I visited a city buildings department whose own crews reglaze schools and offices. With neighbouring towns it will tender for a self-priming two-pad vacuum lifter for glass. It hangs on a crane hook and makes its vacuum from the hoist's pull alone, because many of the sites have no power. Plan for 200 a year.

What they need:

- **Load:** 75 kg of flat, airtight glass, carried level, on sites up to 1,000 m above sea level. The lightest pane is 10 kg.
- **Panes:** the smallest is 700 x 350 mm. For long panes the pads must stand at least 900 mm apart, centre to centre, and be set without tools. Panes sag and insulating units bow, so the pads must follow a slope of 5 degrees either way along the lifter.
- **Operation:** one person works the hoist and steadies the pane. It must not be possible to let go while the pane hangs.
- **Safety:** EN 13155. The operator can read the vacuum and gets light and sound if it is lost. At least 5 % of the stroke stays in reserve at full load. The structure carries twice the rated load, with the pull up to 15 degrees off plumb.
- **Crane:** hooks up to 50 mm wide. Headroom indoors is short: no more than 800 mm from hook to glass.
- **Handling:** one person lifts it out of the van, so 25 kg at most. The van's rack is 1,400 mm long.
- **Surroundings:** grit, cement dust and damp storage. They do not lift glass in the rain.
- **Upkeep:** the tender asks that the crews change seals, filter and battery themselves with hand tools. A battery should last six months.

**Design reasoning**

**What hangs on the vacuum**

I allow 20 kg for the lifter. About 4 kg of that, the piston, rod and chain, hangs straight from the hook. The other 16 kg and the glass hang on the vacuum: 91 kg x 9.81 = 893 N. For the structure I take twice the payload plus the lifter: 170 kg x 9.81 = 1,670 N. At 15 degrees off plumb, 430 N of this acts sideways.

**How wide a piston, how long a stroke**

The air at 1,000 m gives only 0.90 bar. A piston working on 110 mm has 95 cm² and would need 893 / 95 = 9.4 N/cm², or 0.94 bar, so it cannot lift the load there. One of 150 mm would prime in a shorter stroke, but a 10 kg pane would then draw only 0.14 bar, which leaves gauge and alarm little to read. I choose a 118.6 mm piston in a 134 mm bore. It works on the mean, 126 mm or 125 cm². On the 16 kg allowed it would need 0.71 bar at full load. The frame as drawn weighs about 18 kg with its hoses, so it needs 93 x 9.81 / 125 = 7.3 N/cm², or 0.73 bar, and 0.22 bar with the lightest pane.

Pads, hoses and cylinder trap about 0.24 litre. At 1,000 m that air must expand to 0.24 x 0.90 / 0.17 = 1.27 litres, which takes about 83 mm of stroke. At sea level it takes 50 mm. The stroke is 93 mm. To keep the trapped volume small, the piston comes down to 1 mm above the base.

**A piston that must fall by itself**

After a landing only the piston's weight, about 25 N, returns it to the bottom. A sliding seal round a 120 mm bore would have to drag less than 25 / 377 = 0.07 N per mm, and grit would soon spoil that. A rolling diaphragm has no rubbing seal. It is nitrile rubber moulded on polyester fabric, 0.8 mm thick in all between its rims, and its fold spans the 7.7 mm between skirt and bore. At a full bar the pull is 0.1 x 7.7 / 2 = 0.39 N/mm, which the 0.3 mm fabric carries into a bead at each rim. The fold should resist the piston with about 11 N; that is to be tested.

Two PTFE tapes guide the piston, one at its foot and one in the top ring round a stainless sleeve. The sleeve also shows the operator how much stroke is left.

**Letting go only on the ground**

A hand valve is simple, but it can be opened in the air and takes a hand off the pane. I put the valve in the piston and let the chain work it. The pull rod has 12 mm of lost motion. When the chain slackens, the rod drops and turns a toothed sleeve half a step; when it tightens, the sleeve turns the other half. Eight teeth alternate between a deep seat, which leaves the valve shut, and a shallow one, which lifts it 3 mm. A taut chain cannot step it. The vacuum also holds the valve down: 707 mm² of seat x 0.073 MPa = 52 N. The teeth have 35 degree ramps, are case-hardened and run in MoS2 grease, since on a landing only the weight of the rod and a few links, about 7 N, drives them.

**Pads that seal before there is any vacuum**

The first air must not leak in, so each EPDM ring has a thin lip that stands 4 mm below the support mat. About 60 N should bend it flat. Once the hoist draws the piston up, the fold drags at the frame's 18 kg with its 11 N, which still leaves each pad (177 - 11) / 2 = 83 N. Whether that seals is to be tested. The lip is 315 mm across. Inside the ring's 284 mm root two pads hold 1,267 cm² x 7.3 N/cm² = 9.2 kN, against 1.5 kN for twice the glass. A slotted mat keeps the glass off the aluminium plate and leads the air to the port. Each pad hinges on a bronze bush and tilts 9.7 degrees before the hanger's toe meets the pad's foot.

**A beam one person can carry**

The beam is 6061-T6 tube, 50 x 50 x 4 mm and 1,200 mm long, about 2.3 kg. The same section in steel would add 4.4 kg and take the lifter past 25 kg. With a pad at its outermost place, 522 mm from the middle, the overhang from the base's bolt is 457 mm. Twice the load puts about 770 N there: 770 x 457 / 9,900 mm³ = 36 MPa. Half the sideways force adds 215 x 457 / 7,900 mm³ = 12 MPa; the alloy yields at 240 MPa.

Folded steel saddles slide on the beam, each locked by one star knob. At 3 N m an M10 stud presses with about 3 / (0.2 x 0.010) = 1,500 N. Two faces at a friction of 0.15 hold 450 N, against 215 N along the beam. A brass thrust pad spares the aluminium.

**From hook to beam**

A bought 7 mm chain with a 110 x 60 mm master link takes the hook. Its pin sits inside the sleeve, below the rim, which saves height. The stainless rod's thinnest section, across the pin holes in its fork, is about 260 mm²: 1,670 / 260 = 6 MPa, against a yield near 200 MPa. At twice the load the piston runs to its upper stop. The clamp plate then bears on the top ring and metal carries what the vacuum cannot.

The base holds the beam between four welded lugs. If two lugs take all the sideways force, each sees 215 N x 40 mm / 405 mm³ = 21 MPa at its root. I allow 115 MPa beside a weld in this alloy.

**Air lines and warning**

Thick aluminium pipes run behind the beam from a block under the base. From their elbows, 8 mm hoses loop to the pads with slack for the sliders. Both pads share one vacuum, so a torn hose drops the pane. On building sites EN 13155 wants a second hold: straps from the beam under the pane must be added, at the cost of some mass and of time on each lift. They go on and off while the pane lies on battens, so that nobody reaches under hanging glass. A 90 mm gauge faces the operator. The warning box senses the cylinder through a 0.3 mm orifice, so a torn sensing tube lets in about 10 cm³ of air a second. At 1,000 m that swells to 10 x 0.90 / 0.17 = 53 cm³ and uses up the 10 mm of reserve, 125 cm³, in about 2 seconds; a finer orifice or a shielded tube has to be worked out. Its circuit sleeps between readings: 550 mAh / 0.04 mA = 13,750 hours. A bent steel hoop stands round the box's lid.

**Making two hundred a year**

Cylinder and piston are A356 sand castings round cores, turned where they seat, guide or seal. Two hundred a year would not carry a die. Rings, plates and rod are turned, flat parts laser-cut, and the sleeve is spun. The diaphragm and pad rings need their own compression moulds, since no bought profile has these lips and beads. Box and lid are sintered nylon, which needs no mould. Gauge, chain, knobs, hoses and fittings are bought.

**Assembly and service**

The switch goes into the rod, the rod up through the piston, and the bottom plate closes it. Diaphragm, filter and clamp plate follow. The chain is pinned while the fork stands bare; the sleeve, with the top ring already on it, then passes over the master link through a slot in its floor. The piston goes into the cylinder on the base, the top ring closes it, and sliders and pads come last. Pad rings stretch into open grooves, the foam filter is picked out from above, and four screws free the battery lid.

**Check against the brief**

The model below still lacks the straps, the catch and the stroke switch; no lifter may go to the crews without all three.

- 75 kg at 1,000 m: not met in low-pressure weather, otherwise to be tested; by calculation 10 of 93 mm, or 11 %, stay in reserve. At 0.73 bar the piston carries 125 x 7.3 = 912 N, or 93 kg, which the glass and the frame already use. Another 1 kg would take about 88 mm of stroke and leave just over 5 %, so straps, switch and any error in the frame's mass may add no more than that. With that 1 kg on it, the lifter would need 94 mm of stroke at 1,100 m, more than it has, so above 1,000 m the payload must come down. Even without that 1 kg, a weather low of 20 hPa at 1,000 m calls for 0.24 x 0.88 / 0.15 = 1.41 litres, or 94 mm. Before release the stroke must grow or the trapped volume shrink.
- 10 kg pane: to be tested. Box and guard sit left of the hook, so how level it hangs must be worked out from the frame's centre of mass.
- Smallest pane: met; the pads cover 631 x 315 mm when pushed together.
- Pad spread: met, 1,044 mm, without tools.
- Slope: met, 9.7 degrees along the lifter. The pads do not tilt across it. Sealing on bowed glass is to be tested.
- One operator: to be tested; the hoist works the valve, and a handle in front steadies the lifter, but the straps and the catch each need a hand as well.
- No release in the air: not met yet; it holds only while the chain stays taut. If the pane touches down or snags by accident and the chain goes slack, the next hoist lets go. A spring catch must keep the rod from dropping unless the operator presses it with the pane set down. How a hand reaches it has to be worked out, and it is needed at every landing. The catch keeps the valve shut, but a slack chain still lets the piston sink and the vacuum go; a snagged pane then hangs on the straps alone.
- Second hold: not met yet. The sliders sweep the beam from 84 to 562 mm on each side and the hoses loop behind it, so it has to be worked out where the straps hold, how they pass the hoses and what guards them from the glass's edges.
- Vacuum reading and warning: gauge fitted, alarm to be tested; warning of a slow leak not met yet. While the piston makes up a slow leak the alarm stays silent, and only the rising sleeve shows it. A switch at the sleeve must set off the alarm when 5 % of the stroke is left, yet stay silent when the lifter hangs empty; its draw on the battery has to be worked out.
- Twice the load, 15 degrees off plumb: low stresses where worked; the whole path is to be proof-tested, and the rest of EN 13155 checked with it.
- Hook: met, 60 mm inside the link.
- Headroom: met, 681 mm at full stroke.
- Mass: about 22 kg by the drawn volumes, without straps, catch and stroke switch; to be weighed with them.
- Rack: met, 1,210 mm with the pads pushed in.
- Dust and damp: to be tested. The lid has open sound holes, so the box must be kept out of rain. Dust and damp get in there too: a membrane behind the holes and a coating on the board must be added.
- Upkeep: met with hand tools for pad rings, filter and battery. The diaphragm takes longer: the clamp plate does not pass the master link, so the chain's spring pins must be driven out first. The valve's rubber face is glued on inside the piston; the crews reach it by lifting the piston out and unscrewing its bottom plate, and whether a new face glued on by hand holds is to be tested. A whole filter would have to stretch from 112 to 187 mm round to pass the master link, so it is slit: it opens round the chain and slides down the rod. In six months the sleeping circuit takes 175 of the battery's 550 mAh; the rest feeds lamp and horn, at 90 mA, for about 4 hours. Whether that lasts is to be worked out from the alarms expected, and tested.

design.py (build123d, millimetres) builds the pieces and their assembly, and ends with product, the parts list, where each made piece names the folder of its shop programs. Its other words: bodies: what moves as one, the first standing still; joins: how the copies of a body hold; joints: a tree, each at 0 in the pose drawn; after: joints that move first; holds_by: the pair that keeps a setting, or hand, or load; flexible: thin and springy; stops: copies that meet at the end of a range; followers: pushed along until they touch; cables: drawn only; order: each copy with the way it comes from, and how far; show: about six seconds of the product at work; stands: false if it is held, hung or bolted down; mounted: what a wall, door or bench holds; comes_out: pulls right out; slack: loose by nature, but captive; pushed: stays until it is moved on; slings: cloth or cord fast to two bodies; in_place: wound, tied or threaded where it sits; carries: the load of its use; yearly: how many are made in a year; spec: the ratings, loads, sizes and flows of such a product; tools: tool points with their payload. Part 1 of 3:

FILE: design.py
"""Self-priming two-pad vacuum lifter for glass, 75 kg.

The crane pulls chain, rod and piston up; the piston draws the air from under the pads.
A push-push switch in the rod shuts and opens the piston's valve on alternate landings.
At 75 kg the piston (125 cm2) draws 0.73 bar. Pads, hoses and cylinder trap 0.24 litre, so priming takes 50 of its 93 mm at sea level
and 83 at 1000 m; the rest of the stroke makes up for leaks.
"""
from math import acos, atan2, cos, degrees, hypot, radians, sin, sqrt, tan

from build123d import *


CLEAR = {3: 3.4, 4: 4.5, 5: 5.5, 6: 6.6, 8: 9, 12: 13}  # clearance holes
PITCH = {3: 0.5, 4: 0.7, 5: 0.8, 6: 1, 8: 1.25, 10: 1.5, 12: 1.75}
G38, G14, PIPE_PITCH = 16.66, 13.16, 1.337  # pipe threads 3/8 and 1/4, 19 to the inch
WASHER_T = 1.6
TENON_W, TENON_H, MORTISE, FORK_LEAD = 20, 3, (27, 8.2, 3.3), 1  # lugs and cheeks stand in slots for welding

# Pads
PAD_X = 195
LIP_D, LIP_T = 315, 0.8
LIP_STAND = 4
LIP_ROOT_D, LIP_WAIST, HEEL_GAP = 284, (146, 7), 0.5  # the heel stays off the glass, so that the vacuum reaches the lip
PLATE_D, PLATE_T, PLATE_RIM = 270, 14, 4
MAT_D, MAT_T, MAT_SLOTS, MAT_SLOT_W = 240, 2, 12, 3  # keeps the glass off the plate
GROOVE_D, GROOVE_W, HEEL_D, RING_SQUEEZE = 228, 6, 244, 1.2
PLATE_Z = LIP_STAND + MAT_T
PLATE_TOP = PLATE_Z + PLATE_T
PORT = (-34, 85)
SCREEN_D, SCREEN_T = 22, 2
FOOT_W, FOOT_T, FOOT_PCD, FOOT_TAP = 96, 15, 76, 10
FOOT_TOP = PLATE_TOP + FOOT_T
CHEEK_W, CHEEK_H, CHEEK_T, CHEEK_R = 42, 50, 8, 8
PIVOT_Z = 64
BUSH_D, BUSH_L, BUSH_BORE, BUSH_HOLE = 19.8, 31, 12.2, 20  # its broad ends bear the pivot bolt's squeeze on the cheeks, so that the hanger stays free
CHEEK_GAP = BUSH_L + 0.4  # room for the powder coat; the pivot bolt draws up the rest

# Beam and sliders
BEAM_L = 1200
BEAM_W, BEAM_WALL, BEAM_R, BEAM_Z = 50, 4, 5, 137
BEAM_TOP = BEAM_Z + BEAM_W / 2
STOP_X = 570
SPACER_D, SPACER_WALL, SPACER_HOLE = 12, 1.5, 12.2
SPACER_L = BEAM_W + 0.4  # as wide as the widest tube
SADDLE_L, SADDLE_H, SADDLE_T, SADDLE_CORNER, SADDLE_PLAY = 80, 72, 4, 10, 1
SADDLE_REAR = 66  # the rear leg is folded first and must clear the punch
SADDLE_IN = BEAM_W + SADDLE_PLAY
SADDLE_Y = -SADDLE_PLAY / 2  # the knob draws the rear wall against the beam
SADDLE_FRONT = SADDLE_Y - SADDLE_IN / 2 - SADDLE_T
WEB_L, WEB_T = 60, 6
WEB_Z = BEAM_Z - BEAM_W / 2 - SADDLE_PLAY - WEB_T
HANGER_W, HANGER_DEEP, HANGER_WALL, HANGER_R, HANGER_TOE = 40, 30, 3, 4.5, 26
HANGER_L = WEB_Z - PIVOT_Z + HANGER_TOE
BOSS_D, BOSS_L, BOSS_SPIGOT, BOSS_POCKET = 28, 12, 22, 18
THRUST_D, THRUST_T = BOSS_POCKET - 0.2, SADDLE_T + SADDLE_PLAY
THRUST_BACK = SADDLE_PLAY + 0.5  # with the knob undone the pad goes back behind the saddle's wall
KNOB_D, KNOB_POINTS, KNOB_STUD, KNOB_TURNS = 54, 8, 15, 1.5

# Base and pipes
BASE_D, BASE_Z, BASE_T = 220, 177, 18
BASE_PCD, BASE_BOLTS, BASE_TAP = 195, 8, 13.5
SPIGOT_D, RECESS_H, SPIGOT_RELIEF = 150, 4, 0.3  # the cylinder's spigot stays off the floor of the base's recess, so that only the flange seats
SPIGOT_H = RECESS_H - SPIGOT_RELIEF
BASE_CORD = 3
LUG_X, LUG_W, LUG_H, LUG_T = 65, 38, 62, 8
LUG_GAP = SPACER_L + 0.4  # room for the powder coat; the beam bolts draw up the rest
PIPE_Y, PIPE_Z, PIPE_D, PIPE_WALL, PIPE_IN, PIPE_THREAD = 50, 164, 20, 5, 10, 14
ROOT_PITCH, ROOT_IN = 1.5, 20  # M20 x 1.5 in the manifold
BLOCK_L, BLOCK_W, BLOCK_H, BLOCK_BORE, BLOCK_SCREWS = 76, 45, 28, 10, (56, 32)
BLOCK_SEAL_D, BLOCK_CORD, BLOCK_TAP = 17, 2, 9.2
ELBOW_X, ELBOW_ARM = 293, 24
PIPE_L = ELBOW_X - ELBOW_ARM - BLOCK_L / 2 + PIPE_IN + ROOT_IN
HOSE_D, TAIL_D, TAIL_HEX, TAIL_L, CLAMP_UP = 18, 9, 5, 31, 16

# Cylinder, from the underside of its foot flange
CYL_Z, CYL_H = BASE_Z + BASE_T, 200
LOWER_D, UPPER_D, STEP_Z = 130, 144, 88
LOWER_BORE, UPPER_BORE, BORE_STEP = 120, 134, 95.5
FOOT_FLANGE, TOP_FLANGE, TOP_D, TOP_PCD, TOP_BOLTS = 10, 7, 185, 165, 6
FACING, FOOT_COLLAR, TOP_COLLAR = 3, 140, 152  # the flanges are faced down to these collars
GAUGE_Z, GAUGE_D, GAUGE_BOSS_D, GAUGE_BOSS_Y = 70, 90, 32, 79
GAUGE_IN, GAUGE_SEAL = 10, (5.4, 9.3, 3.2)  # G1/4 B to EN 837-1: its end bears on a ring, on the port's flat floor
GAUGE_PORT, GAUGE_CORE, GAUGE_WAY = GAUGE_IN + GAUGE_SEAL[2], 11.8, 4
GAUGE_TAP = GAUGE_PORT - 2.1
SENSE_Z, SENSE_TURN = 75, -125
SENSE_BOSS_D, SENSE_BOSS_H, ORIFICE = 12, 4, 0.3  # a torn sensing tube lets in only 10 cm3 of air a second
FLANGE_TOP = CYL_Z + FOOT_FLANGE
RING_Z, RING_T, RING_H, RING_BORE = CYL_Z + CYL_H, 7, 12, 114
RING_SKIRT = 2.5
RING_PILOT, PILOT_PLAY = 178, 0.05  # the ring's skirt centres it on the flange; every pilot has this play a side
BAND_T, BAND_GAP = 1.5, 3  # guide tape
RING_BAND_W, RING_PLAY = 5.6, 0.4  # round the spun sleeve
BAND_W, BAND_PLAY = 8.1, 0.2  # on the piston: wide enough to stay in the lower bore at the top of the stroke
RATING_H, RATING_T, RATING_Z, RATING_ARC = 46, 0.5, 133, 86

# Piston, from its underside
PISTON_Z, PISTON_H, SKIRT_GAP = 267, 105, 0.7
PISTON_D = LOWER_BORE - 2 * SKIRT_GAP
BOTTOM_T, BOTTOM_BOSS, BOTTOM_PCD, BOTTOM_SCREWS, PISTON_CORD = 10, 14, 92, 6, 2.5
SEAT_Z, SEAT_BORE, SEAT_RECESS = 7, 30, 43
GUTTER_W, GUTTER_DEEP = 4, 3  # grit falls off the seat into it
CHAMBER_D, CHAMBER_TOP, HOLLOW_D, HOLLOW = 66, 31, 104, (43, 93)
ROD_BORE, VENT_D, VENT_PCD, VENTS = 36, 5, 58, 3
INLET_D, INLET_PCD, INLETS = 6, 48, 6  # in the crown, out of line with the vents in the floor
FILTER_D, FILTER_T, FILTER_ROOM, FILTER_MOUTH, CROWN_PILOT_H = 60, 5, 3.5, 53, 2
SKIN_T, SKIN_GAP, FABRIC_T, FOLD_Z = 1.2, 1, 0.3, 65  # rolling diaphragm
SKIN_WALL = 0.8  # thin between its clamped rims, so that the piston's own weight rolls it down
BEAD_IN, BEAD_OUT, BEAD_W, BEAD_H = 104, 145, 2.6, 2.6  # a bead under each rim; its groove squeezes it by 0.8, a fifth
BEAD_GROOVE_W, BEAD_GROOVE_H = 4, 2
CLAMP_D = 120  # no wider than the diaphragm on the skirt, so that the slack wall slips past it
CLAMP_T, CLAMP_PCD, CLAMP_SCREWS, SLEEVE_PILOT = 5, 80, 6, 66
SLEEVE_D, SLEEVE_H, SLEEVE_T, SLEEVE_RIM, SLEEVE_R = 112, 107, 2, 124, 4
SLEEVE_Z = PISTON_Z + PISTON_H + CLAMP_T
STROKE_UP = RING_Z - SLEEVE_Z
STROKE_DOWN = SLEEVE_Z + SLEEVE_H - SLEEVE_T - RING_Z - RING_H

# Valve and switch
LOST_MOTION, VALVE_LIFT = 12, 3
VALVE_D, VALVE_T, FACE_T, FACE_SQUEEZE = 40, 3.5, 2, 0.2
STEM_D, STEM_NECK, NECK_Z, NECK_W = 8, 5, 7, 3.6
STEM_TIP_R, SHAFT_FLOAT = 3.8, 0.5  # the shaft turns on the stem's round tip, clear of the plate
SHAFT_D, SHAFT_L, SHAFT_SOCKET, PIN_Z, PIN_SPACING = 15.7, 70, 13, 20, 42
PIN_D, PIN_L = 4, 26
TEETH, RAMP, SEAT_W, TOOTH_H = 8, 35, 4.4, 2.6
CROWN_D, CROWN_BORE, INDEX_D, INDEX_BORE, INDEX_BAND = 27.6, 20, 29.8, 16, (8, 26)
LOCK_Z, LOCK_W, LOCK_R, LOCK_DEEP = 17, 3.3, 11.4, 3.1
VALVE_Z = PISTON_Z + SEAT_Z - FACE_SQUEEZE
SHAFT_Z = VALVE_Z + FACE_T + VALVE_T + SHAFT_FLOAT
INDEX_Z = SHAFT_Z + PIN_Z + LOST_MOTION - TOOTH_H
SHALLOW_SEAT = SHAFT_Z + PIN_Z + PIN_SPACING - INDEX_Z + VALVE_LIFT + (SEAT_W - PIN_D) / 2
DEEP_SEAT, INDEX_L = SHALLOW_SEAT - VALVE_LIFT - 1.2, SHALLOW_SEAT + TOOTH_H

# Pull rod, from the underside of its collar, and chain
ROD_Z = PISTON_Z + BOTTOM_BOSS + LOST_MOTION
ROD_D, ROD_L, COLLAR_D = 35.8, 136, 48
COLLAR_T = PISTON_Z + CHAMBER_TOP - ROD_Z
ROD_BORES = ((30, INDEX_Z + INDEX_BAND[1] - ROD_Z), (28, 75), (25, 100))  # diameter, depth
SHOULDER_BREAK = 0.4  # the chamfer on the bore's shoulder clears the fillet round the indexing sleeve's crown
ROD_VENT_D, ROD_VENT_Z = 6, 60  # opens into the piston's hollow, behind the filter
FORK_W, FORK_L, FORK_SLOT, FORK_Z, EYE_Z, EYE_D = 28, 26, 9, 113, 127, 8
LOAD_PIN_D, LOAD_PIN_L = 7.9, FORK_W - 0.5  # lies wholly in the fork, out of the slack chain's way
RETAINER_D, RETAINER_Y, RETAINER_DROP = 4, 9, 4.5  # a spring pin through each cheek, in a groove of the load pin
LINK, LINKS = (7, 21, 10), 5  # wire, inside length, inside width
END_LINK, MASTER_LINK = (7, 36, 16), (13, 110, 60)  # the master link takes a crane hook
LINK_WAY_L, LINK_WAY_W = MASTER_LINK[2] + 2 * MASTER_LINK[0] + 4, MASTER_LINK[0] + 3  # a slot in the sleeve's floor passes the master link

# Handle, guard and warning box
HANDLE_D, HANDLE_W, HANDLE_Y, HANDLE_RISE, HANDLE_REACH, HANDLE_LEAN, HANDLE_R = 14, 130, -122, 51, 106, 30, 22
STRAP_W, STRAP_T, STRAP_HOLES = 20, 10, (48, 68)
GUARD_D, GUARD_W, GUARD_H, GUARD_R, GUARD_X = 12, 96, 174, 18, -132
BOX_X, BOX_Z, BOX_W, BOX_H, BOX_DEEP, BOX_WALL, BOX_R, LID_T = -83, 299, 80, 150, 46, 3, 5, 3
BOX_SCREWS = [(x, y) for x in (-15, 15) for y in (-30, 40)]
LID_SCREWS = [(x, y) for x in (-33, 33) for y in (-68, 68)]
LID_KEY = (6, 2.5)  # a rib in the box and a notch in the lid's lip: the lid seats one way round only
BRACKET_T, BRACKET_BEND, BRACKET_W, BRACKET_IN, BRACKET_OUT, UPRIGHT_W, UPRIGHT_H = 6, 8, 124, -79, -144, 44, 145
LAMP_Y, NIPPLE_Y, FITTING_Z = 38, 10, 21
NIPPLE_HEX, NIPPLE_L, UNION_THREAD, UNION_L, UNION_PITCH, TUBE_D = 2.5, 11, 3.5, 7.5, 0.75, 5  # union nuts clamp the sensing tube
BOARD_W, BOARD_H, BOARD_T, BOARD_AT, BOARD_Z = 48, 80, 1.6, (-9, 20), 10
BOARD_HOLES = [(x, y) for x in (-20, 20) for y in (-36, 36)]
SENSOR_AT, HORN_AT, SUPPLY_AT, SIGNAL_AT = (-14, -10), (-12, 12), (0, -34), (0, 32)  # on the board
BATTERY, BATTERY_AT = (46, 17.5, 26.5), (-4, -50)  # 6LR61
NEEDLE_AT, SCALE_ARC = 0.55, 270  # bar below the air outside; degrees for one bar


def ring_of(pcd, count, first=0):
    """Places on a pitch circle."""
    return [(pcd / 2 * cos(radians(first + 360 * k / count)), pcd / 2 * sin(radians(first + 360 * k / count))) for k in range(count)]


BASE_HOLES = ring_of(BASE_PCD, BASE_BOLTS, 180 / BASE_BOLTS)
BRACKET_HOLES = [p for p in BASE_HOLES if p[0] < BOX_X]
TOP_HOLES = ring_of(TOP_PCD, TOP_BOLTS, 90)
FOOT_HOLES = ring_of(FOOT_PCD, 4)
CLAMP_HOLES = ring_of(CLAMP_PCD, CLAMP_SCREWS, 180 / CLAMP_SCREWS)
BOTTOM_HOLES = ring_of(BOTTOM_PCD, BOTTOM_SCREWS)
VENT_HOLES = ring_of(VENT_PCD, VENTS, 90)
INLET_HOLES = ring_of(INLET_PCD, INLETS)
LUG_SLOTS = [(i * LUG_X, j * (LUG_GAP + LUG_T) / 2) for i in (-1, 1) for j in (-1, 1)]
CHEEK_SLOTS = [(0, j * (CHEEK_GAP + CHEEK_T) / 2) for j in (-1, 1)]
HANDLE_HOLES = [(s * HANDLE_W / 2, HANDLE_Y + y) for s in (-1, 1) for y in STRAP_HOLES]
BLOCK_HOLES = [(i * BLOCK_SCREWS[0] / 2, j * BLOCK_SCREWS[1] / 2) for i in (-1, 1) for j in (-1, 1)]
BEAM_HOLES = (-STOP_X, -LUG_X, LUG_X, STOP_X)
UP, DOWN = (Align.CENTER, Align.CENTER, Align.MIN), (Align.CENTER, Align.CENTER, Align.MAX)


def rad(u, v, size):
    """A corner of an outline, rounded."""
    return u, v, "round", size


def cham(u, v, size=0.5):
    """A corner of an outline, chamfered."""
    return u, v, "chamfer", size


def strokes(corners):
    """A closed outline as lines (start, end) and arcs (start, middle, end)."""
    runs = []
    for k, corner in enumerate(corners):
        here = Vector(*corner[:2])
        back, on = ((Vector(*c[:2]) - here).normalized() for c in (corners[k - 1], corners[(k + 1) % len(corners)]))
        half = acos(max(-1, min(1, back.dot(on)))) / 2
        if len(corner) == 2:
            runs.append([here])
        elif corner[2] == "chamfer":
            runs.append([here + back * corner[3], here + on * corner[3]])
        else:
            leg, sag = corner[3] / tan(half), corner[3] / sin(half) - corner[3]
            runs.append([here + back * leg, here + (back + on).normalized() * sag, here + on * leg])
    found = [s for run, after in zip(runs, runs[1:] + runs[:1]) for s in (run, [run[-1], after[0]])]
    return [[(p.X, p.Y) for p in s] for s in found if (s[0] - s[-1]).length > 1e-6]


def outline(corners, plane=Plane.XZ):
    """The face inside an outline; on Plane.XZ its corners are (radius, height)."""
    edges = [(Edge.make_line if len(s) == 2 else Edge.make_three_point_arc)(*map(plane.from_local_coords, s)) for s in strokes(corners)]
    return Face(Wire(edges))


def drilled(d, depth, angle=140):
    """Half the section of a blind hole that runs from the origin toward -z and ends in the drill's point."""
    return [(0, 0), (d / 2, 0), (d / 2, -depth), (0, -depth - d / 2 / tan(radians(angle / 2)))]


def blind_holes(mouths, way, d, depth, tapped=0, pitch=0):
    """Drills blind holes along way; the first part of a tapped one has the thread's major diameter."""
    corners = drilled(d - pitch, depth)
    if tapped:
        corners[1:2] = [(d / 2, 0), (d / 2, -tapped), ((d - pitch) / 2, -tapped)]
    hole = Solid.revolve(outline(corners), 360, Axis.Z)
    return [Plane(mouth, z_dir=-Vector(way)).location * hole for mouth in mouths]


def tapped_holes(mouths, way, d, depth):
    """Blind metric threads, drilled one and a half pitches deeper."""
    return blind_holes(mouths, way, d, depth + 1.6 * PITCH[d], depth, PITCH[d])


def ring_groove(d, width, top, depth):
    """Section of a groove in a face; d is its middle."""
    return outline([((d + i * width) / 2, z) for i, z in ((-1, top), (-1, top - depth), (1, top - depth), (1, top))])


def lead_in(edge, inward):
    """Section of the chamfer on a fork's plate that lies on its inner face, along the edge at this y."""
    return outline([(edge, 0), (edge + inward * FORK_LEAD, 0), (edge, FORK_LEAD)], Plane.YZ)


# ---------------------------------------------------------------- pads

PLATE_PROFILE = [
    (0, 0), rad(HEEL_D / 2, 0, 1.5), (HEEL_D / 2, PLATE_T - PLATE_RIM - GROOVE_W), (GROOVE_D / 2, PLATE_T - PLATE_RIM - GROOVE_W),
    (GROOVE_D / 2, PLATE_T - PLATE_RIM), (PLATE_D / 2, PLATE_T - PLATE_RIM), rad(PLATE_D / 2, PLATE_T, 2), (0, PLATE_T)]


def make_pad_plate():
    with BuildPart() as plate:
        revolve(outline(PLATE_PROFILE), Axis.Z)
        add(tapped_holes([(*p, PLATE_T) for p in FOOT_HOLES], (0, 0, -1), 6, FOOT_TAP), mode=Mode.SUBTRACT)
        with Locations(PORT):
            Cylinder(G38 / 2, PLATE_T, align=UP, mode=Mode.SUBTRACT)  # G3/8 for the hose tail
            Cylinder(SCREEN_D / 2, SCREEN_T, align=UP, mode=Mode.SUBTRACT)
    return plate.part


def make_sealing_ring():
    """Of 50 Shore A. The tip of the lip is at z = 0."""
    top, heel, sole = PLATE_TOP - PLATE_RIM, HEEL_D / 2 + 0.5, LIP_STAND + HEEL_GAP
    under = top - GROOVE_W - RING_SQUEEZE
    with BuildPart() as ring:
        revolve(outline([
            (GROOVE_D / 2, under), (heel, under), rad(heel + 0.5, sole, 1), rad(LIP_ROOT_D / 2, sole, 10), (LIP_D / 2 - 1, 0),
            (LIP_D / 2, 0), (LIP_D / 2, LIP_T), rad(*LIP_WAIST, 20), rad(PLATE_D / 2 + 2, top, 3), (GROOVE_D / 2, top)]), Axis.Z)
    return ring.part


def make_support_mat():
    """The slots lead the air from the whole pad to its port; the edge of the port's hole keeps the screen in."""
    with BuildPart() as mat:
        with BuildSketch() as disc:
            Circle(MAT_D / 2)
            port_turn = degrees(atan2(PORT[1], PORT[0]))
            with PolarLocations(MAT_D / 2, MAT_SLOTS, port_turn):
                SlotOverall(MAT_D * 0.75, MAT_SLOT_W, mode=Mode.SUBTRACT)
            with Locations(PORT):
                Circle(SCREEN_D / 2 - 2, mode=Mode.SUBTRACT)
        extrude(disc.sketch, MAT_T)
    return mat.part


def make_pad_foot():
    with BuildPart() as foot:
        with BuildSketch():
            RectangleRounded(FOOT_W, FOOT_W, 2)
        extrude(amount=FOOT_T)
        with Locations(*FOOT_HOLES):
            Hole(CLEAR[6] / 2)
        with BuildSketch(Plane.XY.offset(FOOT_T)), Locations(*CHEEK_SLOTS):
            SlotOverall(*MORTISE[:2])
        extrude(amount=-MORTISE[2], mode=Mode.SUBTRACT)
    return foot.part


CHEEK_LOW, CHEEK_TOP = FOOT_TOP - PIVOT_Z, FOOT_TOP - PIVOT_Z + CHEEK_H
CHEEK_OUTLINE = [
    (-CHEEK_W / 2, CHEEK_LOW), (-TENON_W / 2, CHEEK_LOW), (-TENON_W / 2, CHEEK_LOW - TENON_H), (TENON_W / 2, CHEEK_LOW - TENON_H), (TENON_W / 2, CHEEK_LOW),
    (CHEEK_W / 2, CHEEK_LOW), rad(CHEEK_W / 2, CHEEK_TOP, CHEEK_R), rad(-CHEEK_W / 2, CHEEK_TOP, CHEEK_R)]


def make_pad_cheek():
    """Lies on its inner face, with the pivot at the origin."""
    with BuildPart() as cheek:
        extrude(outline(CHEEK_OUTLINE, Plane.XY), CHEEK_T, dir=(0, 0, 1))
        Hole(CLEAR[12] / 2)
        extrude(lead_in(CHEEK_TOP, -1), CHEEK_W, both=True, mode=Mode.SUBTRACT)
    return cheek.part


BUSH_PROFILE = [cham(BUSH_BORE / 2, 0, 0.3), cham(BUSH_D / 2, 0), cham(BUSH_D / 2, BUSH_L), cham(BUSH_BORE / 2, BUSH_L, 0.3)]


def make_pivot_bush():
    with BuildPart() as bush:
        revolve(outline(BUSH_PROFILE), Axis.Z)
    return bush.part


# ---------------------------------------------------------------- beam and sliders

def make_beam():
    with BuildPart() as beam:
        with BuildSketch(Plane.YZ):
            RectangleRounded(BEAM_W, BEAM_W, BEAM_R)
            RectangleRounded(BEAM_W - 2 * BEAM_WALL, BEAM_W - 2 * BEAM_WALL, BEAM_R - BEAM_WALL, mode=Mode.SUBTRACT)
        extrude(amount=BEAM_L / 2, both=True)
        with Locations(Plane.XZ), Locations(*[(x, 0) for x in BEAM_HOLES]):
            Cylinder(SPACER_HOLE / 2, 2 * BEAM_W, mode=Mode.SUBTRACT)
    return beam.part


def make_beam_spacer():
    """Takes a bolt's squeeze, which the beam's walls would not."""
    with BuildPart() as spacer:
        Cylinder(SPACER_D / 2, SPACER_L)
        Hole(SPACER_D / 2 - SPACER_WALL)
    return spacer.part


def make_saddle():
    """The origin lies under the middle of its back, which rides on the beam."""
    out, inner, low, rear = SADDLE_IN / 2 + SADDLE_T, SADDLE_IN / 2, SADDLE_T - SADDLE_H, SADDLE_T - SADDLE_REAR
    with BuildPart() as saddle:
        extrude(outline([
            (-out, low), (-inner, low), rad(-inner, 0, SADDLE_T), rad(inner, 0, SADDLE_T), (inner, rear), (out, rear),
            rad(out, SADDLE_T, 2 * SADDLE_T), rad(-out, SADDLE_T, 2 * SADDLE_T)], Plane.YZ), SADDLE_L / 2, both=True)
        chamfer(saddle.edges().filter_by(Axis.Y).filter_by_position(Axis.Z, low, rear), SADDLE_CORNER)
        with Locations(Plane.XZ), Locations((0, -BEAM_W / 2)):
            Cylinder(BOSS_SPIGOT / 2 + 0.15, SADDLE_IN, align=UP, mode=Mode.SUBTRACT)
    return saddle.part


def make_saddle_web():
    with BuildPart() as web:
        Box(WEB_L, SADDLE_IN, WEB_T, align=UP)
    return web.part


def make_hanger():
    """The pivot is at the origin; the square toe meets the pad's foot at full tilt."""
    with BuildPart() as hanger:
        with BuildSketch(Plane.XY.offset(-HANGER_TOE)):
            RectangleRounded(HANGER_W, HANGER_DEEP, HANGER_R)
            RectangleRounded(HANGER_W - 2 * HANGER_WALL, HANGER_DEEP - 2 * HANGER_WALL, HANGER_R - HANGER_WALL, mode=Mode.SUBTRACT)
        extrude(amount=HANGER_L)
        with Locations(Plane.XZ):
            Cylinder(BUSH_HOLE / 2, 2 * HANGER_DEEP, mode=Mode.SUBTRACT)
    return hanger.part


BOSS_PROFILE = [
    cham(BOSS_POCKET / 2, -SADDLE_T, 0.3), cham(BOSS_SPIGOT / 2, -SADDLE_T), (BOSS_SPIGOT / 2, 0), (BOSS_D / 2, 0),
    cham(BOSS_D / 2, BOSS_L, 1), (5, BOSS_L), (5, THRUST_BACK), (BOSS_POCKET / 2, THRUST_BACK)]
THRUST_PROFILE = [(0, 0), cham(THRUST_D / 2, 0), cham(THRUST_D / 2, THRUST_T), (0, THRUST_T)]


def make_knob_boss():
    """Tapped M10, with a pocket for the thrust pad."""
    with BuildPart() as boss:
        revolve(outline(BOSS_PROFILE), Axis.Z)
    return boss.part


def make_thrust_pad():
    with BuildPart() as pad:
        revolve(outline(THRUST_PROFILE), Axis.Z)
    return pad.part


# ---------------------------------------------------------------- base and pipes

BASE_SEAL_R, BASE_SEAL_H = SPIGOT_D / 2 + 1.35 * BASE_CORD, 0.8 * BASE_CORD
BASE_PROFILE = [
    (0, 0), cham(BASE_D / 2, 0, 1), cham(BASE_D / 2, BASE_T), (BASE_SEAL_R, BASE_T), (BASE_SEAL_R, BASE_T - BASE_SEAL_H),
    cham(SPIGOT_D / 2, BASE_T - BASE_SEAL_H, 0.3), (SPIGOT_D / 2, BASE_T - RECESS_H), (0, BASE_T - RECESS_H)]


def make_base():
    with BuildPart() as base:
        revolve(outline(BASE_PROFILE), Axis.Z)
        add(tapped_holes([(*p, BASE_T) for p in BASE_HOLES], (0, 0, -1), 6, BASE_TAP), mode=Mode.SUBTRACT)
        add(tapped_holes([(x, y + PIPE_Y, 0) for x, y in BLOCK_HOLES], (0, 0, 1), 5, BLOCK_TAP), mode=Mode.SUBTRACT)
        with Locations((0, PIPE_Y)):
            Hole(BLOCK_BORE / 2)
        with BuildSketch(), Locations(*LUG_SLOTS):
            SlotOverall(*MORTISE[:2])
        extrude(amount=MORTISE[2], mode=Mode.SUBTRACT)
    return base.part


LUG_TOP, LUG_LOW = BASE_Z - BEAM_Z, BASE_Z - BEAM_Z - LUG_H
LUG_OUTLINE = [
    rad(-LUG_W / 2, LUG_LOW, 3), rad(LUG_W / 2, LUG_LOW, 3), (LUG_W / 2, LUG_TOP), (TENON_W / 2, LUG_TOP), (TENON_W / 2, LUG_TOP + TENON_H),
    (-TENON_W / 2, LUG_TOP + TENON_H), (-TENON_W / 2, LUG_TOP), (-LUG_W / 2, LUG_TOP)]


def make_base_lug():
    """Lies on its inner face, with its bolt at the origin."""
    with BuildPart() as lug:
        extrude(outline(LUG_OUTLINE, Plane.XY), LUG_T, dir=(0, 0, 1))
        Hole(CLEAR[8] / 2)
        extrude(lead_in(LUG_LOW, 1), LUG_W, both=True, mode=Mode.SUBTRACT)
    return lug.part


BLOCK_TOP = BASE_Z - PIPE_Z
BLOCK_SEAL_H = 0.8 * BLOCK_CORD


def make_manifold():
    """The pipes' axis is the x axis."""
    with BuildPart() as block:
        with Locations((0, 0, BLOCK_TOP)):
            Box(BLOCK_L, BLOCK_W, BLOCK_H, align=DOWN)
            Cylinder(BLOCK_SEAL_D / 2, BLOCK_SEAL_H, align=DOWN, mode=Mode.SUBTRACT)
        add(blind_holes([(0, 0, BLOCK_TOP)], (0, 0, -1), BLOCK_BORE, BLOCK_TOP + 1), mode=Mode.SUBTRACT)
        with Locations(Plane.YZ):
            Cylinder(BLOCK_BORE / 2 + 1, BLOCK_L, mode=Mode.SUBTRACT)
        for side in (-1, 1):  # M20 x 1.5 for the pipes
            add(blind_holes([(side * BLOCK_L / 2, 0, 0)], (-side, 0, 0), PIPE_D, ROOT_IN + 5, ROOT_IN + 2.5, ROOT_PITCH), mode=Mode.SUBTRACT)
        with Locations(*BLOCK_HOLES):
            Hole(CLEAR[5] / 2)
    return block.part


PIPE_PROFILE = [
    (PIPE_D / 2 - PIPE_WALL, 0), cham(PIPE_D / 2, 0, 1), (PIPE_D / 2, PIPE_L - PIPE_THREAD - 2),
    (G38 / 2, PIPE_L - PIPE_THREAD), cham(G38 / 2, PIPE_L, 1), (PIPE_D / 2 - PIPE_WALL, PIPE_L)]


def make_pipe():
    """Thick tube: M20 x 1.5 for the manifold, G3/8 for the elbow, both set with thread sealant."""
    with BuildPart() as pipe:
        revolve(outline(PIPE_PROFILE), Axis.Z)
    return pipe.part


# ---------------------------------------------------------------- cylinder

TOP_UNDER, TOP_STEP = CYL_H - TOP_FLANGE, CYL_H - RING_SKIRT - 0.2
CYLINDER_PROFILE = [
    cham(LOWER_BORE / 2, -SPIGOT_H), cham(SPIGOT_D / 2 - 0.05, -SPIGOT_H), (SPIGOT_D / 2 - 0.05, 0), cham(BASE_D / 2, 0), (BASE_D / 2, FOOT_FLANGE),
    (FOOT_COLLAR / 2, FOOT_FLANGE), (FOOT_COLLAR / 2, FOOT_FLANGE + FACING), rad(LOWER_D / 2, FOOT_FLANGE + FACING, 4),
    rad(LOWER_D / 2, STEP_Z, 4), rad(UPPER_D / 2, STEP_Z + (UPPER_D - LOWER_D) / 2, 4),
    rad(UPPER_D / 2, TOP_UNDER - FACING, 3), (TOP_COLLAR / 2, TOP_UNDER - FACING), (TOP_COLLAR / 2, TOP_UNDER), (TOP_D / 2, TOP_UNDER), cham(TOP_D / 2, TOP_STEP),
    (RING_PILOT / 2 - PILOT_PLAY, TOP_STEP), cham(RING_PILOT / 2 - PILOT_PLAY, CYL_H),
    (BEAD_OUT / 2 + BEAD_GROOVE_W, CYL_H), (BEAD_OUT / 2 + BEAD_GROOVE_W, CYL_H - SKIN_GAP), rad(UPPER_BORE / 2, CYL_H - SKIN_GAP, 2),
    rad(UPPER_BORE / 2, BORE_STEP, 3), cham(LOWER_BORE / 2, BORE_STEP)]
SENSE_WAY = Vector(cos(radians(SENSE_TURN)), sin(radians(SENSE_TURN)), 0)
SENSE_MOUTH = SENSE_WAY * (LOWER_D / 2 + SENSE_BOSS_H) + Vector(0, 0, SENSE_Z)
SENSE_WALL = (LOWER_D - LOWER_BORE) / 2 + SENSE_BOSS_H
GAUGE_MOUTH = (0, -GAUGE_BOSS_Y, GAUGE_Z)


def cylinder_body():
    """The barrel with its two bosses, before it is drilled."""
    root, cone = LOWER_BORE / 2 + 0.5, SENSE_WALL - 0.5
    with BuildPart() as body:
        revolve(outline(CYLINDER_PROFILE), Axis.Z)
        revolve(outline([(0, -root), (GAUGE_BOSS_D / 2 + 1, -root), rad(GAUGE_BOSS_D / 2, -GAUGE_BOSS_Y, 2), (0, -GAUGE_BOSS_Y)], Plane.XY.offset(GAUGE_Z)),
                Axis(GAUGE_MOUTH, (0, 1, 0)))
        with Locations(Plane(SENSE_MOUTH, z_dir=SENSE_WAY)):  # its flank is flat enough to leave the sand
            Cone(SENSE_BOSS_D / 2 + cone * tan(radians(40)), SENSE_BOSS_D / 2, cone, align=DOWN)
    return body.part


def make_cylinder():
    with BuildPart() as cylinder:
        add(cylinder_body())
        with Locations(*BASE_HOLES):
            Cylinder(CLEAR[6] / 2, FOOT_FLANGE, align=UP, mode=Mode.SUBTRACT)
        with Locations(*HANDLE_HOLES):
            Cylinder(3, FOOT_FLANGE, align=UP, mode=Mode.SUBTRACT)
        with Locations(*[(*p, CYL_H) for p in TOP_HOLES]):
            Cylinder(CLEAR[6] / 2, TOP_FLANGE, align=DOWN, mode=Mode.SUBTRACT)
        revolve(ring_groove(BEAD_OUT, BEAD_GROOVE_W, CYL_H - SKIN_GAP, BEAD_GROOVE_H), Axis.Z, mode=Mode.SUBTRACT)
        with Locations(Plane(GAUGE_MOUTH, z_dir=(0, 1, 0))):  # G1/4 for the gauge
            for d, depth in ((G14, GAUGE_TAP), (GAUGE_CORE, GAUGE_PORT), (GAUGE_WAY, GAUGE_BOSS_Y - LOWER_BORE / 2 + 1)):
                Cylinder(d / 2, depth, align=UP, mode=Mode.SUBTRACT)
        add(blind_holes([SENSE_MOUTH], -SENSE_WAY, 5, SENSE_WALL + 1), mode=Mode.SUBTRACT)  # M5 for the warning box's nipple
    return cylinder.part


RING_GROOVE_R, RING_GROOVE_Z = SLEEVE_D / 2 + RING_PLAY + BAND_T, (RING_H - RING_BAND_W - 0.2) / 2
TOP_RING_PROFILE = [
    cham(RING_BORE / 2, 0), (RING_PILOT / 2, 0), cham(RING_PILOT / 2, -RING_SKIRT), cham(TOP_D / 2, -RING_SKIRT),
    rad(TOP_D / 2, RING_T, 3), (RING_BORE / 2 + 10, RING_T), (RING_BORE / 2 + 7, RING_H), cham(RING_BORE / 2, RING_H, 1),
    (RING_BORE / 2, RING_H - RING_GROOVE_Z), (RING_GROOVE_R, RING_H - RING_GROOVE_Z), (RING_GROOVE_R, RING_GROOVE_Z), (RING_BORE / 2, RING_GROOVE_Z)]


def make_top_ring():
    with BuildPart() as ring:
        revolve(outline(TOP_RING_PROFILE), Axis.Z)
        with Locations(*TOP_HOLES):
            Hole(CLEAR[6] / 2)
    return ring.part


def make_rating_plate():
    with BuildPart() as plate:
        upright = Plane.XZ.rotated((0, 0, -90 - RATING_ARC / 2))
        inner, outer = UPPER_D / 2, UPPER_D / 2 + RATING_T
        revolve(outline([(inner, 0), (outer, 0), (outer, RATING_H), (inner, RATING_H)], upright), Axis.Z, RATING_ARC)
    return plate.part


# ---------------------------------------------------------------- piston

PISTON_SEAL_R, PISTON_SEAL_H = CHAMBER_D / 2 + 1.35 * PISTON_CORD, 0.8 * PISTON_CORD
CROWN_TOP = PISTON_H + CROWN_PILOT_H
PISTON_PROFILE = [
    (ROD_BORE / 2, HOLLOW[0]), cham(ROD_BORE / 2, CHAMBER_TOP), (CHAMBER_D / 2, CHAMBER_TOP), cham(CHAMBER_D / 2, BOTTOM_T + PISTON_SEAL_H, 0.3),
    (PISTON_SEAL_R, BOTTOM_T + PISTON_SEAL_H), (PISTON_SEAL_R, BOTTOM_T), cham(PISTON_D / 2, BOTTOM_T), rad(PISTON_D / 2, PISTON_H - SKIN_GAP, 2),
    (BEAD_IN / 2 - BEAD_GROOVE_W, PISTON_H - SKIN_GAP), (BEAD_IN / 2 - BEAD_GROOVE_W, PISTON_H),
    (FILTER_D / 2 - PILOT_PLAY, PISTON_H), cham(FILTER_D / 2 - PILOT_PLAY, CROWN_TOP), cham(ROD_BORE / 2, CROWN_TOP), (ROD_BORE / 2, HOLLOW[1]),
    rad(HOLLOW_D / 2, HOLLOW[1], 5), rad(HOLLOW_D / 2, HOLLOW[0], 5)]
BOTTOM_TAP = 11.5


def make_piston():
    with BuildPart() as piston:
        revolve(outline(PISTON_PROFILE), Axis.Z)
        revolve(ring_groove(BEAD_IN, BEAD_GROOVE_W, PISTON_H - SKIN_GAP, BEAD_GROOVE_H), Axis.Z, mode=Mode.SUBTRACT)
        with Locations(*VENT_HOLES):
            Cylinder(VENT_D / 2, HOLLOW[0] + 1, align=UP, mode=Mode.SUBTRACT)
        with Locations(*[(*p, CROWN_TOP) for p in INLET_HOLES]):
            Cylinder(INLET_D / 2, CROWN_TOP - HOLLOW[1] + 1, align=DOWN, mode=Mode.SUBTRACT)
        with Locations(*[(*p, PISTON_H) for p in CLAMP_HOLES]):
            Cylinder(3, PISTON_H - HOLLOW[1] + 1, align=DOWN, mode=Mode.SUBTRACT)
        add(tapped_holes([(*p, BOTTOM_T) for p in BOTTOM_HOLES], (0, 0, 1), 5, BOTTOM_TAP), mode=Mode.SUBTRACT)
    return piston.part


BAND_SEAT_R, BAND_Z = LOWER_BORE / 2 - BAND_PLAY - BAND_T, BOTTOM_T - BAND_W - 0.2
BOTTOM_PROFILE = [
    cham(SEAT_BORE / 2, 0), cham(PISTON_D / 2, 0), (PISTON_D / 2, BAND_Z), (BAND_SEAT_R, BAND_Z), cham(BAND_SEAT_R, BOTTOM_T, 0.3), (CHAMBER_D / 2 - 0.05, BOTTOM_T),
    cham(CHAMBER_D / 2 - 0.05, BOTTOM_BOSS), cham(SEAT_RECESS / 2, BOTTOM_BOSS, 0.3), (SEAT_RECESS / 2, SEAT_Z), rad(SEAT_BORE / 2, SEAT_Z, 0.8)]


def make_piston_bottom():
    """Carries the valve seat and the lower guide ring."""
    with BuildPart() as bottom:
        revolve(outline(BOTTOM_PROFILE), Axis.Z)
        revolve(ring_groove(SEAT_RECESS - GUTTER_W, GUTTER_W, SEAT_Z, GUTTER_DEEP), Axis.Z, mode=Mode.SUBTRACT)
        with Locations(Plane.XY.rotated((180, 0, 0))), Locations(*BOTTOM_HOLES):
            CounterSinkHole(CLEAR[5] / 2, 2.24 * 5 / 2, BOTTOM_T, 90)
    return bottom.part


SKIN_SEAT, SKIN_RIM = PISTON_H - SKIN_GAP, RING_Z - SKIN_GAP - PISTON_Z
FABRIC_IN, FABRIC_OUT = BEAD_IN / 2, BEAD_OUT / 2  # the fabric ends in the beads


def fold(t, rims=0):
    """The diaphragm's corners from piston to cylinder, t above its underside, in the piston's coordinates. rims: so much higher at both rims."""
    inner, outer, r = PISTON_D / 2 + t, UPPER_BORE / 2 - t, (UPPER_BORE - PISTON_D) / 4 - t
    return [rad(inner, SKIN_SEAT + t + rims, 2 + t), rad(inner, FOLD_Z - r, r), rad(outer, FOLD_Z - r, r), rad(outer, SKIN_RIM + t + rims, 2 + t)]


def bead(middle, z, out):
    """Corners round a bead, from the diaphragm's edge to the end of the fabric. out is 1 on the outer rim, -1 on the inner."""
    edge, root = middle / 2 + out * BEAD_W / 2, middle / 2 - out * BEAD_W / 2
    return [(edge, z + SKIN_T), rad(edge, z - BEAD_H, 1), rad(root, z - BEAD_H, 1), (root, z), (middle / 2, z), (middle / 2, z + FABRIC_T)]


def make_diaphragm():
    """The rubber, of 50 Shore A, moulded onto its fabric. The fold rolls between the piston's skirt and the upper bore."""
    with BuildPart() as diaphragm:
        revolve(outline([*fold(SKIN_WALL, SKIN_T - SKIN_WALL), *bead(BEAD_OUT, SKIN_RIM, 1), *fold(FABRIC_T)[::-1], *bead(BEAD_IN, SKIN_SEAT, -1)[::-1]]), Axis.Z)
    return diaphragm.part


def make_diaphragm_fabric():
    """Polyester, on the side of the vacuum: it takes the fold's pull into the beads."""
    with BuildPart() as fabric:
        revolve(outline([(FABRIC_IN, SKIN_SEAT), *fold(0), (FABRIC_OUT, SKIN_RIM),
                         (FABRIC_OUT, SKIN_RIM + FABRIC_T), *fold(FABRIC_T)[::-1], (FABRIC_IN, SKIN_SEAT + FABRIC_T)]), Axis.Z)
    return fabric.part


CLAMP_TOP, FILTER_TOP = CLAMP_T + SLEEVE_T, CROWN_PILOT_H + FILTER_ROOM
CLAMP_PROFILE = [
    cham(FILTER_D / 2, 0), rad(CLAMP_D / 2, 0, 2), cham(CLAMP_D / 2, CLAMP_T), (SLEEVE_PILOT / 2 - PILOT_PLAY, CLAMP_T), cham(SLEEVE_PILOT / 2 - PILOT_PLAY, CLAMP_TOP),
    cham(FILTER_MOUTH / 2, CLAMP_TOP, 0.3), (FILTER_MOUTH / 2, FILTER_TOP), (FILTER_D / 2, FILTER_TOP)]


def make_clamp_plate():
    """Holds diaphragm and filter, and centres the sleeve on the piston; its rim meets the top ring when the lifter hangs empty."""
    with BuildPart() as plate:
        revolve(outline(CLAMP_PROFILE), Axis.Z)
        with Locations(*CLAMP_HOLES):
            Hole(CLEAR[6] / 2)
    return plate.part


def make_intake_filter():
    """Open-cell foam, 60 pores to the inch. It covers the inlets and wipes the rod, and can be picked out from above to be washed."""
    with BuildPart() as foam:
        Cylinder(FILTER_D / 2, FILTER_T, align=UP)
        Hole(ROD_D / 2)
        with Locations((0, FILTER_D / 2)):  # a slit between two inlets, so that it goes on round the chain
            Box(0.3, FILTER_D, FILTER_T, align=UP, mode=Mode.SUBTRACT)
    return foam.part


SLEEVE_PROFILE = [
    cham(SLEEVE_PILOT / 2, 0, 0.3), rad(SLEEVE_D / 2, 0, SLEEVE_R + SLEEVE_T), rad(SLEEVE_D / 2, SLEEVE_H - SLEEVE_T, SLEEVE_T), (SLEEVE_RIM / 2, SLEEVE_H - SLEEVE_T),
    (SLEEVE_RIM / 2, SLEEVE_H), rad(SLEEVE_D / 2 - SLEEVE_T, SLEEVE_H, 2 * SLEEVE_T), rad(SLEEVE_D / 2 - SLEEVE_T, SLEEVE_T, SLEEVE_R), (SLEEVE_PILOT / 2, SLEEVE_T)]


def make_sleeve():
    """Goes on over the chain, once that is pinned into the rod."""
    with BuildPart() as sleeve:
        revolve(outline(SLEEVE_PROFILE), Axis.Z)
        with Locations(*CLAMP_HOLES):
            Hole(CLEAR[6] / 2)
        with BuildSketch():
            SlotOverall(LINK_WAY_L, LINK_WAY_W)
        extrude(amount=SLEEVE_T, mode=Mode.SUBTRACT)
    return sleeve.part


# ---------------------------------------------------------------- pull rod, switch and valve

ROD_PROFILE = [
    cham(ROD_BORES[0][0] / 2, 0), cham(COLLAR_D / 2, 0), cham(COLLAR_D / 2, COLLAR_T), (ROD_D / 2, COLLAR_T), cham(ROD_D / 2, ROD_L, 2), (0, ROD_L),
    (0, ROD_BORES[2][1] + ROD_BORES[2][0] / 2 * tan(radians(20))), (ROD_BORES[2][0] / 2, ROD_BORES[2][1]), (ROD_BORES[2][0] / 2, ROD_BORES[1][1]),
    (ROD_BORES[1][0] / 2, ROD_BORES[1][1]), cham(ROD_BORES[1][0] / 2, ROD_BORES[0][1], SHOULDER_BREAK), (ROD_BORES[0][0] / 2, ROD_BORES[0][1])]
ROD_LOCK_Z = INDEX_Z + LOCK_Z - ROD_Z


def make_pull_rod():
    with BuildPart() as rod:
        revolve(outline(ROD_PROFILE), Axis.Z)
        with Locations((0, 0, FORK_Z)):
            Box(ROD_D + 2, FORK_SLOT, ROD_L, align=UP, mode=Mode.SUBTRACT)
            with GridLocations(0, FORK_W + 10, 1, 2):
                Box(ROD_D, 10, ROD_L, align=UP, mode=Mode.SUBTRACT)
            with GridLocations(FORK_L + 10, 0, 2, 1):
                Box(10, ROD_D, ROD_L, align=UP, mode=Mode.SUBTRACT)
        with Locations(Plane.YZ), Locations((0, EYE_Z - RETAINER_DROP)), GridLocations(2 * RETAINER_Y, 0, 2, 1):
            Cylinder(RETAINER_D / 2, ROD_D, mode=Mode.SUBTRACT)
        with Locations(Plane.XZ):
            with Locations((0, EYE_Z)):
                Cylinder(EYE_D / 2, ROD_D, mode=Mode.SUBTRACT)
            with Locations((0, ROD_VENT_Z)):
                Cylinder(ROD_VENT_D / 2, ROD_D + 2, mode=Mode.SUBTRACT)
        with Locations(Plane.YZ), Locations((0, ROD_LOCK_Z)):
            Cylinder(1.5, ROD_D + 2, mode=Mode.SUBTRACT)  # M3 for the two lock screws
    return rod.part


PIN_GROOVE_D, PIN_GROOVE_W = 2 * RETAINER_DROP - RETAINER_D - 0.2, RETAINER_D + 0.2
PIN_GROOVES = [(y - PIN_GROOVE_W / 2, y + PIN_GROOVE_W / 2) for y in (-RETAINER_Y, RETAINER_Y)]
LOAD_PIN_PROFILE = [
    (0, -LOAD_PIN_L / 2), cham(LOAD_PIN_D / 2, -LOAD_PIN_L / 2),
    *(corner for low, high in PIN_GROOVES for corner in ((LOAD_PIN_D / 2, low), (PIN_GROOVE_D / 2, low), (PIN_GROOVE_D / 2, high), (LOAD_PIN_D / 2, high))),
    cham(LOAD_PIN_D / 2, LOAD_PIN_L / 2), (0, LOAD_PIN_L / 2)]


def make_load_pin():
    with BuildPart() as pin:
        revolve(outline(LOAD_PIN_PROFILE), Axis.Z)
    return pin.part


INDEX_PROFILE = [
    (CROWN_BORE / 2, 0), (CROWN_D / 2, 0), rad(CROWN_D / 2, INDEX_BAND[0], 0.6), cham(INDEX_D / 2, INDEX_BAND[0], 0.3),
    (INDEX_D / 2, LOCK_Z - LOCK_W / 2), (LOCK_R, LOCK_Z - LOCK_W / 2), (LOCK_R, LOCK_Z + LOCK_W / 2),
    (INDEX_D / 2, LOCK_Z + LOCK_W / 2), cham(INDEX_D / 2, INDEX_BAND[1], 0.3),
    rad(CROWN_D / 2, INDEX_BAND[1], 0.6), (CROWN_D / 2, INDEX_L), (CROWN_BORE / 2, INDEX_L), rad(CROWN_BORE / 2, INDEX_BAND[1] + 2, 0.6),
    cham(INDEX_BORE / 2, INDEX_BAND[1] + 2), cham(INDEX_BORE / 2, INDEX_BAND[0] - 2), rad(CROWN_BORE / 2, INDEX_BAND[0] - 2, 0.6)]
GAP_FLOOR = 5.5  # the gaps between the teeth are cut in to this distance from the axis


def tooth_gap(seat, floor, way):
    """Seen from outside: a ramp that leads a pin to its seat, and an upright flank. way is 1 on the upper crown, -1 on the lower."""
    r, slope, rim = SEAT_W / 2, tan(radians(RAMP)), TOOTH_H + 0.1
    ramp = lambda y: seat + way * (-y * slope - r / cos(radians(RAMP)))
    far = -(rim + r / cos(radians(RAMP))) / slope
    bottom = [rad(r, ramp(r), r)] if floor == seat else [rad(r, floor - way * r, r), rad(-r, floor - way * r, r), (-r, ramp(-r))]
    return [(far, seat + way * rim), (r, seat + way * rim), *bottom]


def make_indexing_sleeve():
    """Turns in the rod, by one tooth a landing, pushed by the shaft's pins. Every second seat of the upper crown is deep, and leaves the valve shut.

    Teeth, groove and shoulder are packed with MoS2 grease.
    """
    with BuildPart() as sleeve:
        revolve(outline(INDEX_PROFILE), Axis.Z)
        for k in range(TEETH):
            side = Plane.YZ.rotated((0, 0, 360 * k / TEETH)).offset(GAP_FLOOR)
            for gap in (tooth_gap(SHALLOW_SEAT, SHALLOW_SEAT if k % 2 else DEEP_SEAT, 1), tooth_gap(TOOTH_H, TOOTH_H, -1)):
                extrude(outline(gap, side), INDEX_D / 2, dir=side.z_dir, mode=Mode.SUBTRACT)
    return sleeve.part


SOCKET_POINT = SHAFT_SOCKET + (STEM_D / 2 + 0.1) * tan(radians(20))
SHAFT_PROFILE = [
    cham(STEM_D / 2 + 0.1, 0, 0.3), cham(SHAFT_D / 2, 0), cham(SHAFT_D / 2, SHAFT_L, 1), (0, SHAFT_L),
    (0, SOCKET_POINT), (STEM_D / 2 + 0.1, SHAFT_SOCKET)]
SHAFT_HOLES = ((PIN_D, PIN_Z, -180 / TEETH), (PIN_D, PIN_Z + PIN_SPACING, 0), (3, NECK_Z, 0))  # diameter, height, turn


def make_valve_shaft():
    """The lower pin lags the upper by half a tooth."""
    with BuildPart() as shaft:
        revolve(outline(SHAFT_PROFILE), Axis.Z)
        for d, z, turn in SHAFT_HOLES:
            with Locations(Plane.YZ.rotated((0, 0, turn))), Locations((0, z)):
                Cylinder(d / 2 - 0.01, 2 * SHAFT_D, mode=Mode.SUBTRACT)
    return shaft.part


NECK = [VALVE_T + SHAFT_FLOAT + NECK_Z + s * NECK_W / 2 for s in (-1, 1)]
STEM_L = SHAFT_FLOAT + SOCKET_POINT - (STEM_D / 2 - STEM_TIP_R) * tan(radians(20)) - STEM_TIP_R * (1 / cos(radians(20)) - 1)
VALVE_PROFILE = [
    (0, 0), cham(VALVE_D / 2, 0, 0.3), cham(VALVE_D / 2, VALVE_T, 1), (STEM_D / 2, VALVE_T), (STEM_D / 2, NECK[0]), (STEM_NECK / 2, NECK[0]),
    (STEM_NECK / 2, NECK[1]), (STEM_D / 2, NECK[1]), rad(STEM_D / 2, VALVE_T + STEM_L, STEM_TIP_R), (0, VALVE_T + STEM_L)]


def make_valve_plate():
    """Hangs by its neck on two pins, so that it settles flat on the seat; on a landing the shaft pivots on its tip."""
    with BuildPart() as plate:
        revolve(outline(VALVE_PROFILE), Axis.Z)
    return plate.part


def make_valve_face():
    with BuildPart() as face:
        Cylinder(VALVE_D / 2 - 0.5, FACE_T, align=UP)
    return face.part


# ---------------------------------------------------------------- handle, guard and warning box

def bent_bar(d, corners, radius):
    with BuildPart() as bar:
        with BuildLine() as path:
            FilletPolyline(*corners, radius=radius)
        with BuildSketch(Plane.XY.shift_origin(corners[0])):
            Circle(d / 2)
        sweep(path=path.line)
    return bar.part

def make_handle():
    y, z = -HANDLE_REACH * sin(radians(HANDLE_LEAN)), HANDLE_RISE + HANDLE_REACH * cos(radians(HANDLE_LEAN))
    leg = [(0, 0), (0, HANDLE_RISE), (y, z)]
    return bent_bar(HANDLE_D, [(-HANDLE_W / 2, *p) for p in leg] + [(HANDLE_W / 2, *p) for p in leg[::-1]], HANDLE_R)


def make_handle_strap():
    with BuildPart() as strap:
        with BuildSketch():
            with Locations((0, STRAP_HOLES[1] / 2)):
                SlotCenterToCenter(STRAP_HOLES[1], STRAP_W, rotation=90)
            with Locations(*[(0, y) for y in STRAP_HOLES]):
                Circle(CLEAR[6] / 2, mode=Mode.SUBTRACT)
        extrude(amount=STRAP_T)
    return strap.part


GUARD_TAP = 15


def make_guard():
    ends = [(0, -GUARD_W / 2, 0), (0, GUARD_W / 2, 0)]
    with BuildPart() as guard:
        add(bent_bar(GUARD_D, [ends[0], (0, -GUARD_W / 2, GUARD_H), (0, GUARD_W / 2, GUARD_H), ends[1]], GUARD_R))
        add(tapped_holes(ends, (0, 0, 1), 6, GUARD_TAP), mode=Mode.SUBTRACT)
    return guard.part


BRACKET_ROOT = BOX_X - BRACKET_BEND
GUARD_HOLES = [(GUARD_X, s * GUARD_W / 2) for s in (-1, 1)]
UPRIGHT_HOLES = [(-x, BOX_Z + y - FLANGE_TOP) for x, y in BOX_SCREWS]


def bracket_foot():
    """Corners of the foot, from one side of the upright's root round to the other, with a relief beside the bend."""
    t = BRACKET_T
    side = [rad(BRACKET_ROOT - t, UPRIGHT_W / 2, t / 2), rad(BRACKET_ROOT - t, UPRIGHT_W / 2 + t, t / 2), rad(BRACKET_IN, UPRIGHT_W / 2 + t, 2),
            rad(BRACKET_IN, BRACKET_W / 2, 10), rad(BRACKET_OUT, BRACKET_W / 2, 10)]
    return side + [(c[0], -c[1], *c[2:]) for c in side[::-1]]


def make_box_bracket():
    """The cylinder's axis is the z axis."""
    t = BRACKET_T
    with BuildPart() as bracket:
        extrude(outline([(BRACKET_ROOT, UPRIGHT_W / 2), *bracket_foot(), (BRACKET_ROOT, -UPRIGHT_W / 2)], Plane.XY), t, dir=(0, 0, 1))
        extrude(outline([(BRACKET_ROOT, 0), rad(BOX_X + t, 0, BRACKET_BEND + t), (BOX_X + t, UPRIGHT_H), (BOX_X, UPRIGHT_H),
                         rad(BOX_X, t, BRACKET_BEND), (BRACKET_ROOT, t)]), UPRIGHT_W / 2, both=True)
        fillet(bracket.edges().filter_by(Axis.X).group_by(Axis.Z)[-1], 5)
        with Locations(*BRACKET_HOLES, *GUARD_HOLES):
            Hole(CLEAR[6] / 2)
        with Locations(Plane.YZ.offset(BOX_X)), Locations(*UPRIGHT_HOLES):
            Cylinder(2, t, align=UP, mode=Mode.SUBTRACT)
    return bracket.part


BOARD_POSTS = [(BOARD_AT[0] + x, BOARD_AT[1] + y) for x, y in BOARD_HOLES]
BAY = (BATTERY[0] + 5.6, BATTERY[1] + 0.6)  # the battery with its clip
BAY_AT = (BATTERY_AT[0] + 2.5, BATTERY_AT[1])
KEY_AT = (0, BOX_H / 2 - BOX_WALL - LID_KEY[1] / 2)


def make_warning_box():
    """Lies on its back; its +x wall faces the operator."""
    with BuildPart() as box:
        with BuildSketch():
            RectangleRounded(BOX_W, BOX_H, BOX_R)
        extrude(amount=BOX_DEEP)
        with BuildSketch(Plane.XY.offset(BOX_WALL)):
            RectangleRounded(BOX_W - 2 * BOX_WALL, BOX_H - 2 * BOX_WALL, BOX_R - BOX_WALL)
            with Locations(*LID_SCREWS):
                RectangleRounded(10, 10, 3, mode=Mode.SUBTRACT)
            with Locations(KEY_AT):
                Rectangle(*LID_KEY, mode=Mode.SUBTRACT)
        extrude(amount=BOX_DEEP, mode=Mode.SUBTRACT)
        with Locations(*BOARD_POSTS):
            Cylinder(4, BOARD_Z, align=UP)
        with BuildSketch():  # the battery's bay
            with Locations(BAY_AT):
                Rectangle(BAY[0] + 4, BAY[1] + 4)
                Rectangle(*BAY, mode=Mode.SUBTRACT)
        extrude(amount=BOX_WALL + 18)
        with Locations(*[(*p, BOARD_Z) for p in BOARD_POSTS], *[(*p, BOX_DEEP) for p in LID_SCREWS]):
            Cylinder(2, 7.5, align=DOWN, mode=Mode.SUBTRACT)  # heat-set inserts
        with Locations(*BOX_SCREWS):
            Cylinder(CLEAR[4] / 2, BOX_WALL, align=UP, mode=Mode.SUBTRACT)
        for y, d in ((LAMP_Y, 12.3), (NIPPLE_Y, 6.3)):
            with Locations(Plane.YZ.offset(BOX_W / 2)), Locations((y, FITTING_Z)):
                Cylinder(d / 2, BOX_WALL, align=DOWN, mode=Mode.SUBTRACT)
    return box.part


def make_box_lid():
    """A lip finds the box, two ribs hold the battery down, and the holes let the horn be heard."""
    with BuildPart() as lid:
        with BuildSketch():
            RectangleRounded(BOX_W, BOX_H, BOX_R)
        extrude(amount=LID_T)
        fillet(lid.edges().group_by(Axis.Z)[-1], 1.5)
        inside = (BOX_W - 2 * BOX_WALL - 0.6, BOX_H - 2 * BOX_WALL - 0.6)
        with BuildSketch():
            Rectangle(*inside)
            Rectangle(inside[0] - 4, inside[1] - 4, mode=Mode.SUBTRACT)
            with Locations(*LID_SCREWS):
                Rectangle(12, 12, mode=Mode.SUBTRACT)
            with Locations(KEY_AT):
                Rectangle(LID_KEY[0] + 1, LID_KEY[1] + 1, mode=Mode.SUBTRACT)
        extrude(amount=-3)
        with Locations(BATTERY_AT), GridLocations(26, 0, 2, 1):
            Box(3, 14, BOX_DEEP - BOX_WALL - BATTERY[2] - 0.3, align=DOWN)
        with Locations(*LID_SCREWS):
            Hole(CLEAR[3] / 2)
        with Locations((BOARD_AT[0] + HORN_AT[0], BOARD_AT[1] + HORN_AT[1])), Locations((0, 0), *ring_of(12, 6)):
            Hole(1.5)
    return lid.part


def make_alarm_board():
    with BuildPart() as board:
        with BuildSketch():
            Rectangle(BOARD_W, BOARD_H)
            with Locations(*BOARD_HOLES):
                Circle(1.6, mode=Mode.SUBTRACT)
        extrude(amount=BOARD_T)
    return board.part
